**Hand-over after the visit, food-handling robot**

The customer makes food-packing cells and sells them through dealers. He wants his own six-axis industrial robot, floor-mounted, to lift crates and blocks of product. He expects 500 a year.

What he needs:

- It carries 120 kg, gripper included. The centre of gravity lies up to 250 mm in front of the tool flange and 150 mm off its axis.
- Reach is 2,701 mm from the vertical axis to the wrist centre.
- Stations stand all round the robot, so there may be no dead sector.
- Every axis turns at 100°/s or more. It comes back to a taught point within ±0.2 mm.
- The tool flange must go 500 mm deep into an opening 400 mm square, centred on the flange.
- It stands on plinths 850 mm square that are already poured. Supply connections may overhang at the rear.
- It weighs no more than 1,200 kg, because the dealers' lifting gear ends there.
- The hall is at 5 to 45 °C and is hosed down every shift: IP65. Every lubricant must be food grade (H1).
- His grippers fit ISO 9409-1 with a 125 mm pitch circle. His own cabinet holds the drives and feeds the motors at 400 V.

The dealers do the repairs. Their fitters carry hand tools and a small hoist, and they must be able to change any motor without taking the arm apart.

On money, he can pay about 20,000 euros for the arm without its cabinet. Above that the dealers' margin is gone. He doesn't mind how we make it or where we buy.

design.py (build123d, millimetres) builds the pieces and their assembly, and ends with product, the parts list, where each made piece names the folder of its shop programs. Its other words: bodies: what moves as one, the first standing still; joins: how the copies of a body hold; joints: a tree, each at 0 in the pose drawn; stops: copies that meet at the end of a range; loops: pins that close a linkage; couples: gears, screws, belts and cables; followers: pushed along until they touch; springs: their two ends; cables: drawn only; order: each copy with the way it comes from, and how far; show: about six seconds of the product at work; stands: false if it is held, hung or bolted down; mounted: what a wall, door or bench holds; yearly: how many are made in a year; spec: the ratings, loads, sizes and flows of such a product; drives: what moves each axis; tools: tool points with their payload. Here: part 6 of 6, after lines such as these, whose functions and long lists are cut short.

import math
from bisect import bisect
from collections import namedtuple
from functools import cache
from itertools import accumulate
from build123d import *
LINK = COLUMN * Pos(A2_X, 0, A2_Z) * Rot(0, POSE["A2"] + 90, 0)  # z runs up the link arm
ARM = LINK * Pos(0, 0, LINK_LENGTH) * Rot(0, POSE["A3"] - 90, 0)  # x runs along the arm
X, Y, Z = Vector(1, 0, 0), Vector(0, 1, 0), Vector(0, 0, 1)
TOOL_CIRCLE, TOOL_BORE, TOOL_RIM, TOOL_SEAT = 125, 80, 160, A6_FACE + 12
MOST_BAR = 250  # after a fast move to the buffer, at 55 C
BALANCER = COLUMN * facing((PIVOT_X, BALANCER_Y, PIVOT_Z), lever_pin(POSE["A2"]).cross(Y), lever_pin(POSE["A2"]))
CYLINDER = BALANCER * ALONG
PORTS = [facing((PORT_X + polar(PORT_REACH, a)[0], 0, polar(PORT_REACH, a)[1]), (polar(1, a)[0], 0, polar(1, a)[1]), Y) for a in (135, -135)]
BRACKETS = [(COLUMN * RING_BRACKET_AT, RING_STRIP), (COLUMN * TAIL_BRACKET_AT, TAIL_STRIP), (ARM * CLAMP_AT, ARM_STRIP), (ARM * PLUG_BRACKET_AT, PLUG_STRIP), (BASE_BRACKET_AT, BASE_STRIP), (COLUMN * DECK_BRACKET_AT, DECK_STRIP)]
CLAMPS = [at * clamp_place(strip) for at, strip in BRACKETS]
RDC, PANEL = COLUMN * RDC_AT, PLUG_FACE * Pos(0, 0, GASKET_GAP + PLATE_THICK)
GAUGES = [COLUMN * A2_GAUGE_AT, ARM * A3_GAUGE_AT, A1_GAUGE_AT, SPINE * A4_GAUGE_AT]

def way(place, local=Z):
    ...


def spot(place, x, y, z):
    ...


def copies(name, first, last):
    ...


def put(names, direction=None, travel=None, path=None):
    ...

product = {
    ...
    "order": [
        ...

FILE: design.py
        *[dict(group=f"drive shaft {k}", steps=[
            put([f"Drive shaft-{k}"]),
            put([f"Tube coupling-{2 * k - 1}"], way(ARM, -X), 30),
            put([f"Coupling spider-{2 * k - 1}"], way(ARM, -X), 20),
            put([f"Tube coupling-{2 * k}"], way(ARM, X), 30),
            put([f"Coupling spider-{2 * k}"], way(ARM, X), 20),
        ]) for k in (1, 2, 3)],

        # The front coupling of the A4 shaft is lifted over the wall that curves round the link arm's hub.
        put(["@drive shaft 1"], path=[way(ARM, -X) * 130, way(ARM) * 7, way(ARM, -X) * 730]),
        *[put([f"@drive shaft {k}"], way(ARM, -X), 860) for k in (2, 3)],
        dict(group="A4 motor", steps=[
            put(["Wrist motor housing-1", "Wrist motor stator-1", "Wrist motor brake-1", "Wrist motor resolver-1", "Wrist motor rotor-1"]),
            put(["Wrist motor O-ring-1"], way(ARM, X), 50),
            put(["Coupling-1"], way(ARM, X), 30),
        ]),
        put(["@A4 motor"], way(ARM, -X), 65),
        dict(group="A5 motor", steps=[
            put(["Wrist motor housing-2", "Wrist motor stator-2", "Wrist motor brake-2", "Wrist motor resolver-2", "Wrist motor rotor-2"]),
            put(["Wrist motor O-ring-2"], way(ARM, X), 50),
            put(["Coupling-3"], way(ARM, X), 30),
        ]),
        put(["@A5 motor"], way(ARM, -X), 65),
        dict(group="A6 motor", steps=[
            put(["Hand motor housing-1", "Hand motor stator-1", "Hand motor brake-1", "Hand motor resolver-1", "Hand motor rotor-1"]),
            put(["Wrist motor O-ring-3"], way(ARM, X), 50),
            put(["Coupling-5"], way(ARM, X), 30),
        ]),
        put(["@A6 motor"], way(ARM, -X), 65),
        put(copies("Wrist motor screw", 1, 12), way(ARM, -X), 35),
        put(["Gauge cartridge-2"], way(GAUGES[1]), 30),
        dict(put=["Cable tie-1"], in_place="tied"),
        dict(group="bracket 1", steps=[
            put(["Ring bracket-1"]),
            put(["Cable clamp-1"], way(CLAMPS[0]), 10),
            put(["Clamp screw-1"], way(CLAMPS[0], -Z), 15),
        ]),
        put(["@bracket 1"], way(BRACKETS[0][0]), 10),
        put(copies("Bracket screw", 1, 2), way(BRACKETS[0][0]), 20),
        dict(group="bracket 2", steps=[
            put(["Tail bracket-1"]),
            put(["Cable clamp-2"], way(CLAMPS[1]), 10),
            put(["Clamp screw-2"], way(CLAMPS[1], -Z), 15),
        ]),
        put(["@bracket 2"], way(BRACKETS[1][0]), 10),
        put(copies("Bracket screw", 3, 4), way(BRACKETS[1][0]), 20),
        dict(group="bracket 3", steps=[
            put(["Arm bracket-1"]),
            put(["Cable clamp-3"], way(CLAMPS[2]), 10),
            put(["Clamp screw-3"], way(CLAMPS[2], -Z), 15),
        ]),
        put(["@bracket 3"], way(BRACKETS[2][0]), 10),
        put(copies("Bracket screw", 5, 6), way(BRACKETS[2][0]), 20),
        dict(group="bracket 4", steps=[
            put(["Plug bracket-1"]),
            put(["Cable clamp-4"], way(CLAMPS[3]), 10),
            put(["Clamp screw-4"], way(CLAMPS[3], -Z), 15),
        ]),
        put(["@bracket 4"], way(BRACKETS[3][0]), 10),
        put(copies("Bracket screw", 7, 8), way(BRACKETS[3][0]), 20),
        dict(group="bracket 5", steps=[
            put(["Base bracket-1"]),
            put(["Base cable clamp-1"], way(CLAMPS[4]), 10),
            put(["Clamp screw-5"], way(CLAMPS[4], -Z), 15),
        ]),
        put(["@bracket 5"], path=[(0, 0, 33), (-280, 0, 0)]),
        put(copies("Bracket screw", 9, 10), way(BRACKETS[4][0]), 290),
        put(["Power plug-1", "Resolver plug-1"], Z, 15),
        put(["Power plug-2", "Resolver plug-2", "Power plug-3", "Resolver plug-3"], way(LINK, Y), 15),
        put(["Power plug-4", "Resolver plug-4"], path=[way(ARM, X) * 12, way(ARM, -Z) * 200]),
        put([*copies("Power plug", 5, 6), *copies("Resolver plug", 5, 6)], path=[way(ARM, X) * 12, way(ARM, Y) * 80]),
        dict(group="plug plate", steps=[
            put(["Plug plate-1"]),
            put(["Motor socket-1", "Data socket-1", "Earth bolt-1"], way(PANEL), 45),
            put(copies("Socket screw", 1, 4), way(PANEL), 15),
            put(["Earth nut-1"], way(PANEL, -Z), 20),
        ]),
        put(["Plug plate gasket-1"], way(PANEL), 10),
        put(["@plug plate"], way(PANEL), 45),
        put(copies("Plug plate screw", 1, 14), way(PANEL), 25),
        put(["Box lid gasket-1"], Z, 10),
        put(["Box lid-1"], Z, 10),
        put(copies("Box lid screw", 1, 6), Z, 20),
    ],
    "show": [
        {"move": {"A1": -55, "A2": 52, "A3": 4, "A5": 47}, "seconds": 1.5},
        {"move": {"A2": 66, "A3": 0, "A5": 37, "A6": 90}, "seconds": 0.7},
        {"move": {"A2": 25, "A3": -10, "A5": 88}, "seconds": 0.8},
        {"move": {"A1": 75, "A2": 45, "A3": -25, "A4": 180, "A5": -60, "A6": -270}, "seconds": 1.7},
        {"move": {"A1": 0, "A2": 0, "A3": 0, "A4": 0, "A5": 0, "A6": 0}, "seconds": 1.5},
    ],
    "stands": False,
    "mounted": ["Base-1", *copies("Anchor bolt", 1, 8)],
    "spec": {
        "grams": 1069000,  # with cables and oil
        "volts": 400,
        "ip": 65,
        "mates": [["Tool flange-1", f"PCD {TOOL_CIRCLE}"]],
        "loads": [{"on": "Tool flange-1", "newtons": 1180, "way": [0, 0, -1]}, {"in": "Barrel-1", "bar": MOST_BAR}],
        "flows": [{"of": "oil", "bar": MOST_BAR, "in": spot(CYLINDER, 0, 24, 300), "out": spot(BALANCER * port, 0, 0, 60), "bore": 8} for port in PORTS],
    },
}
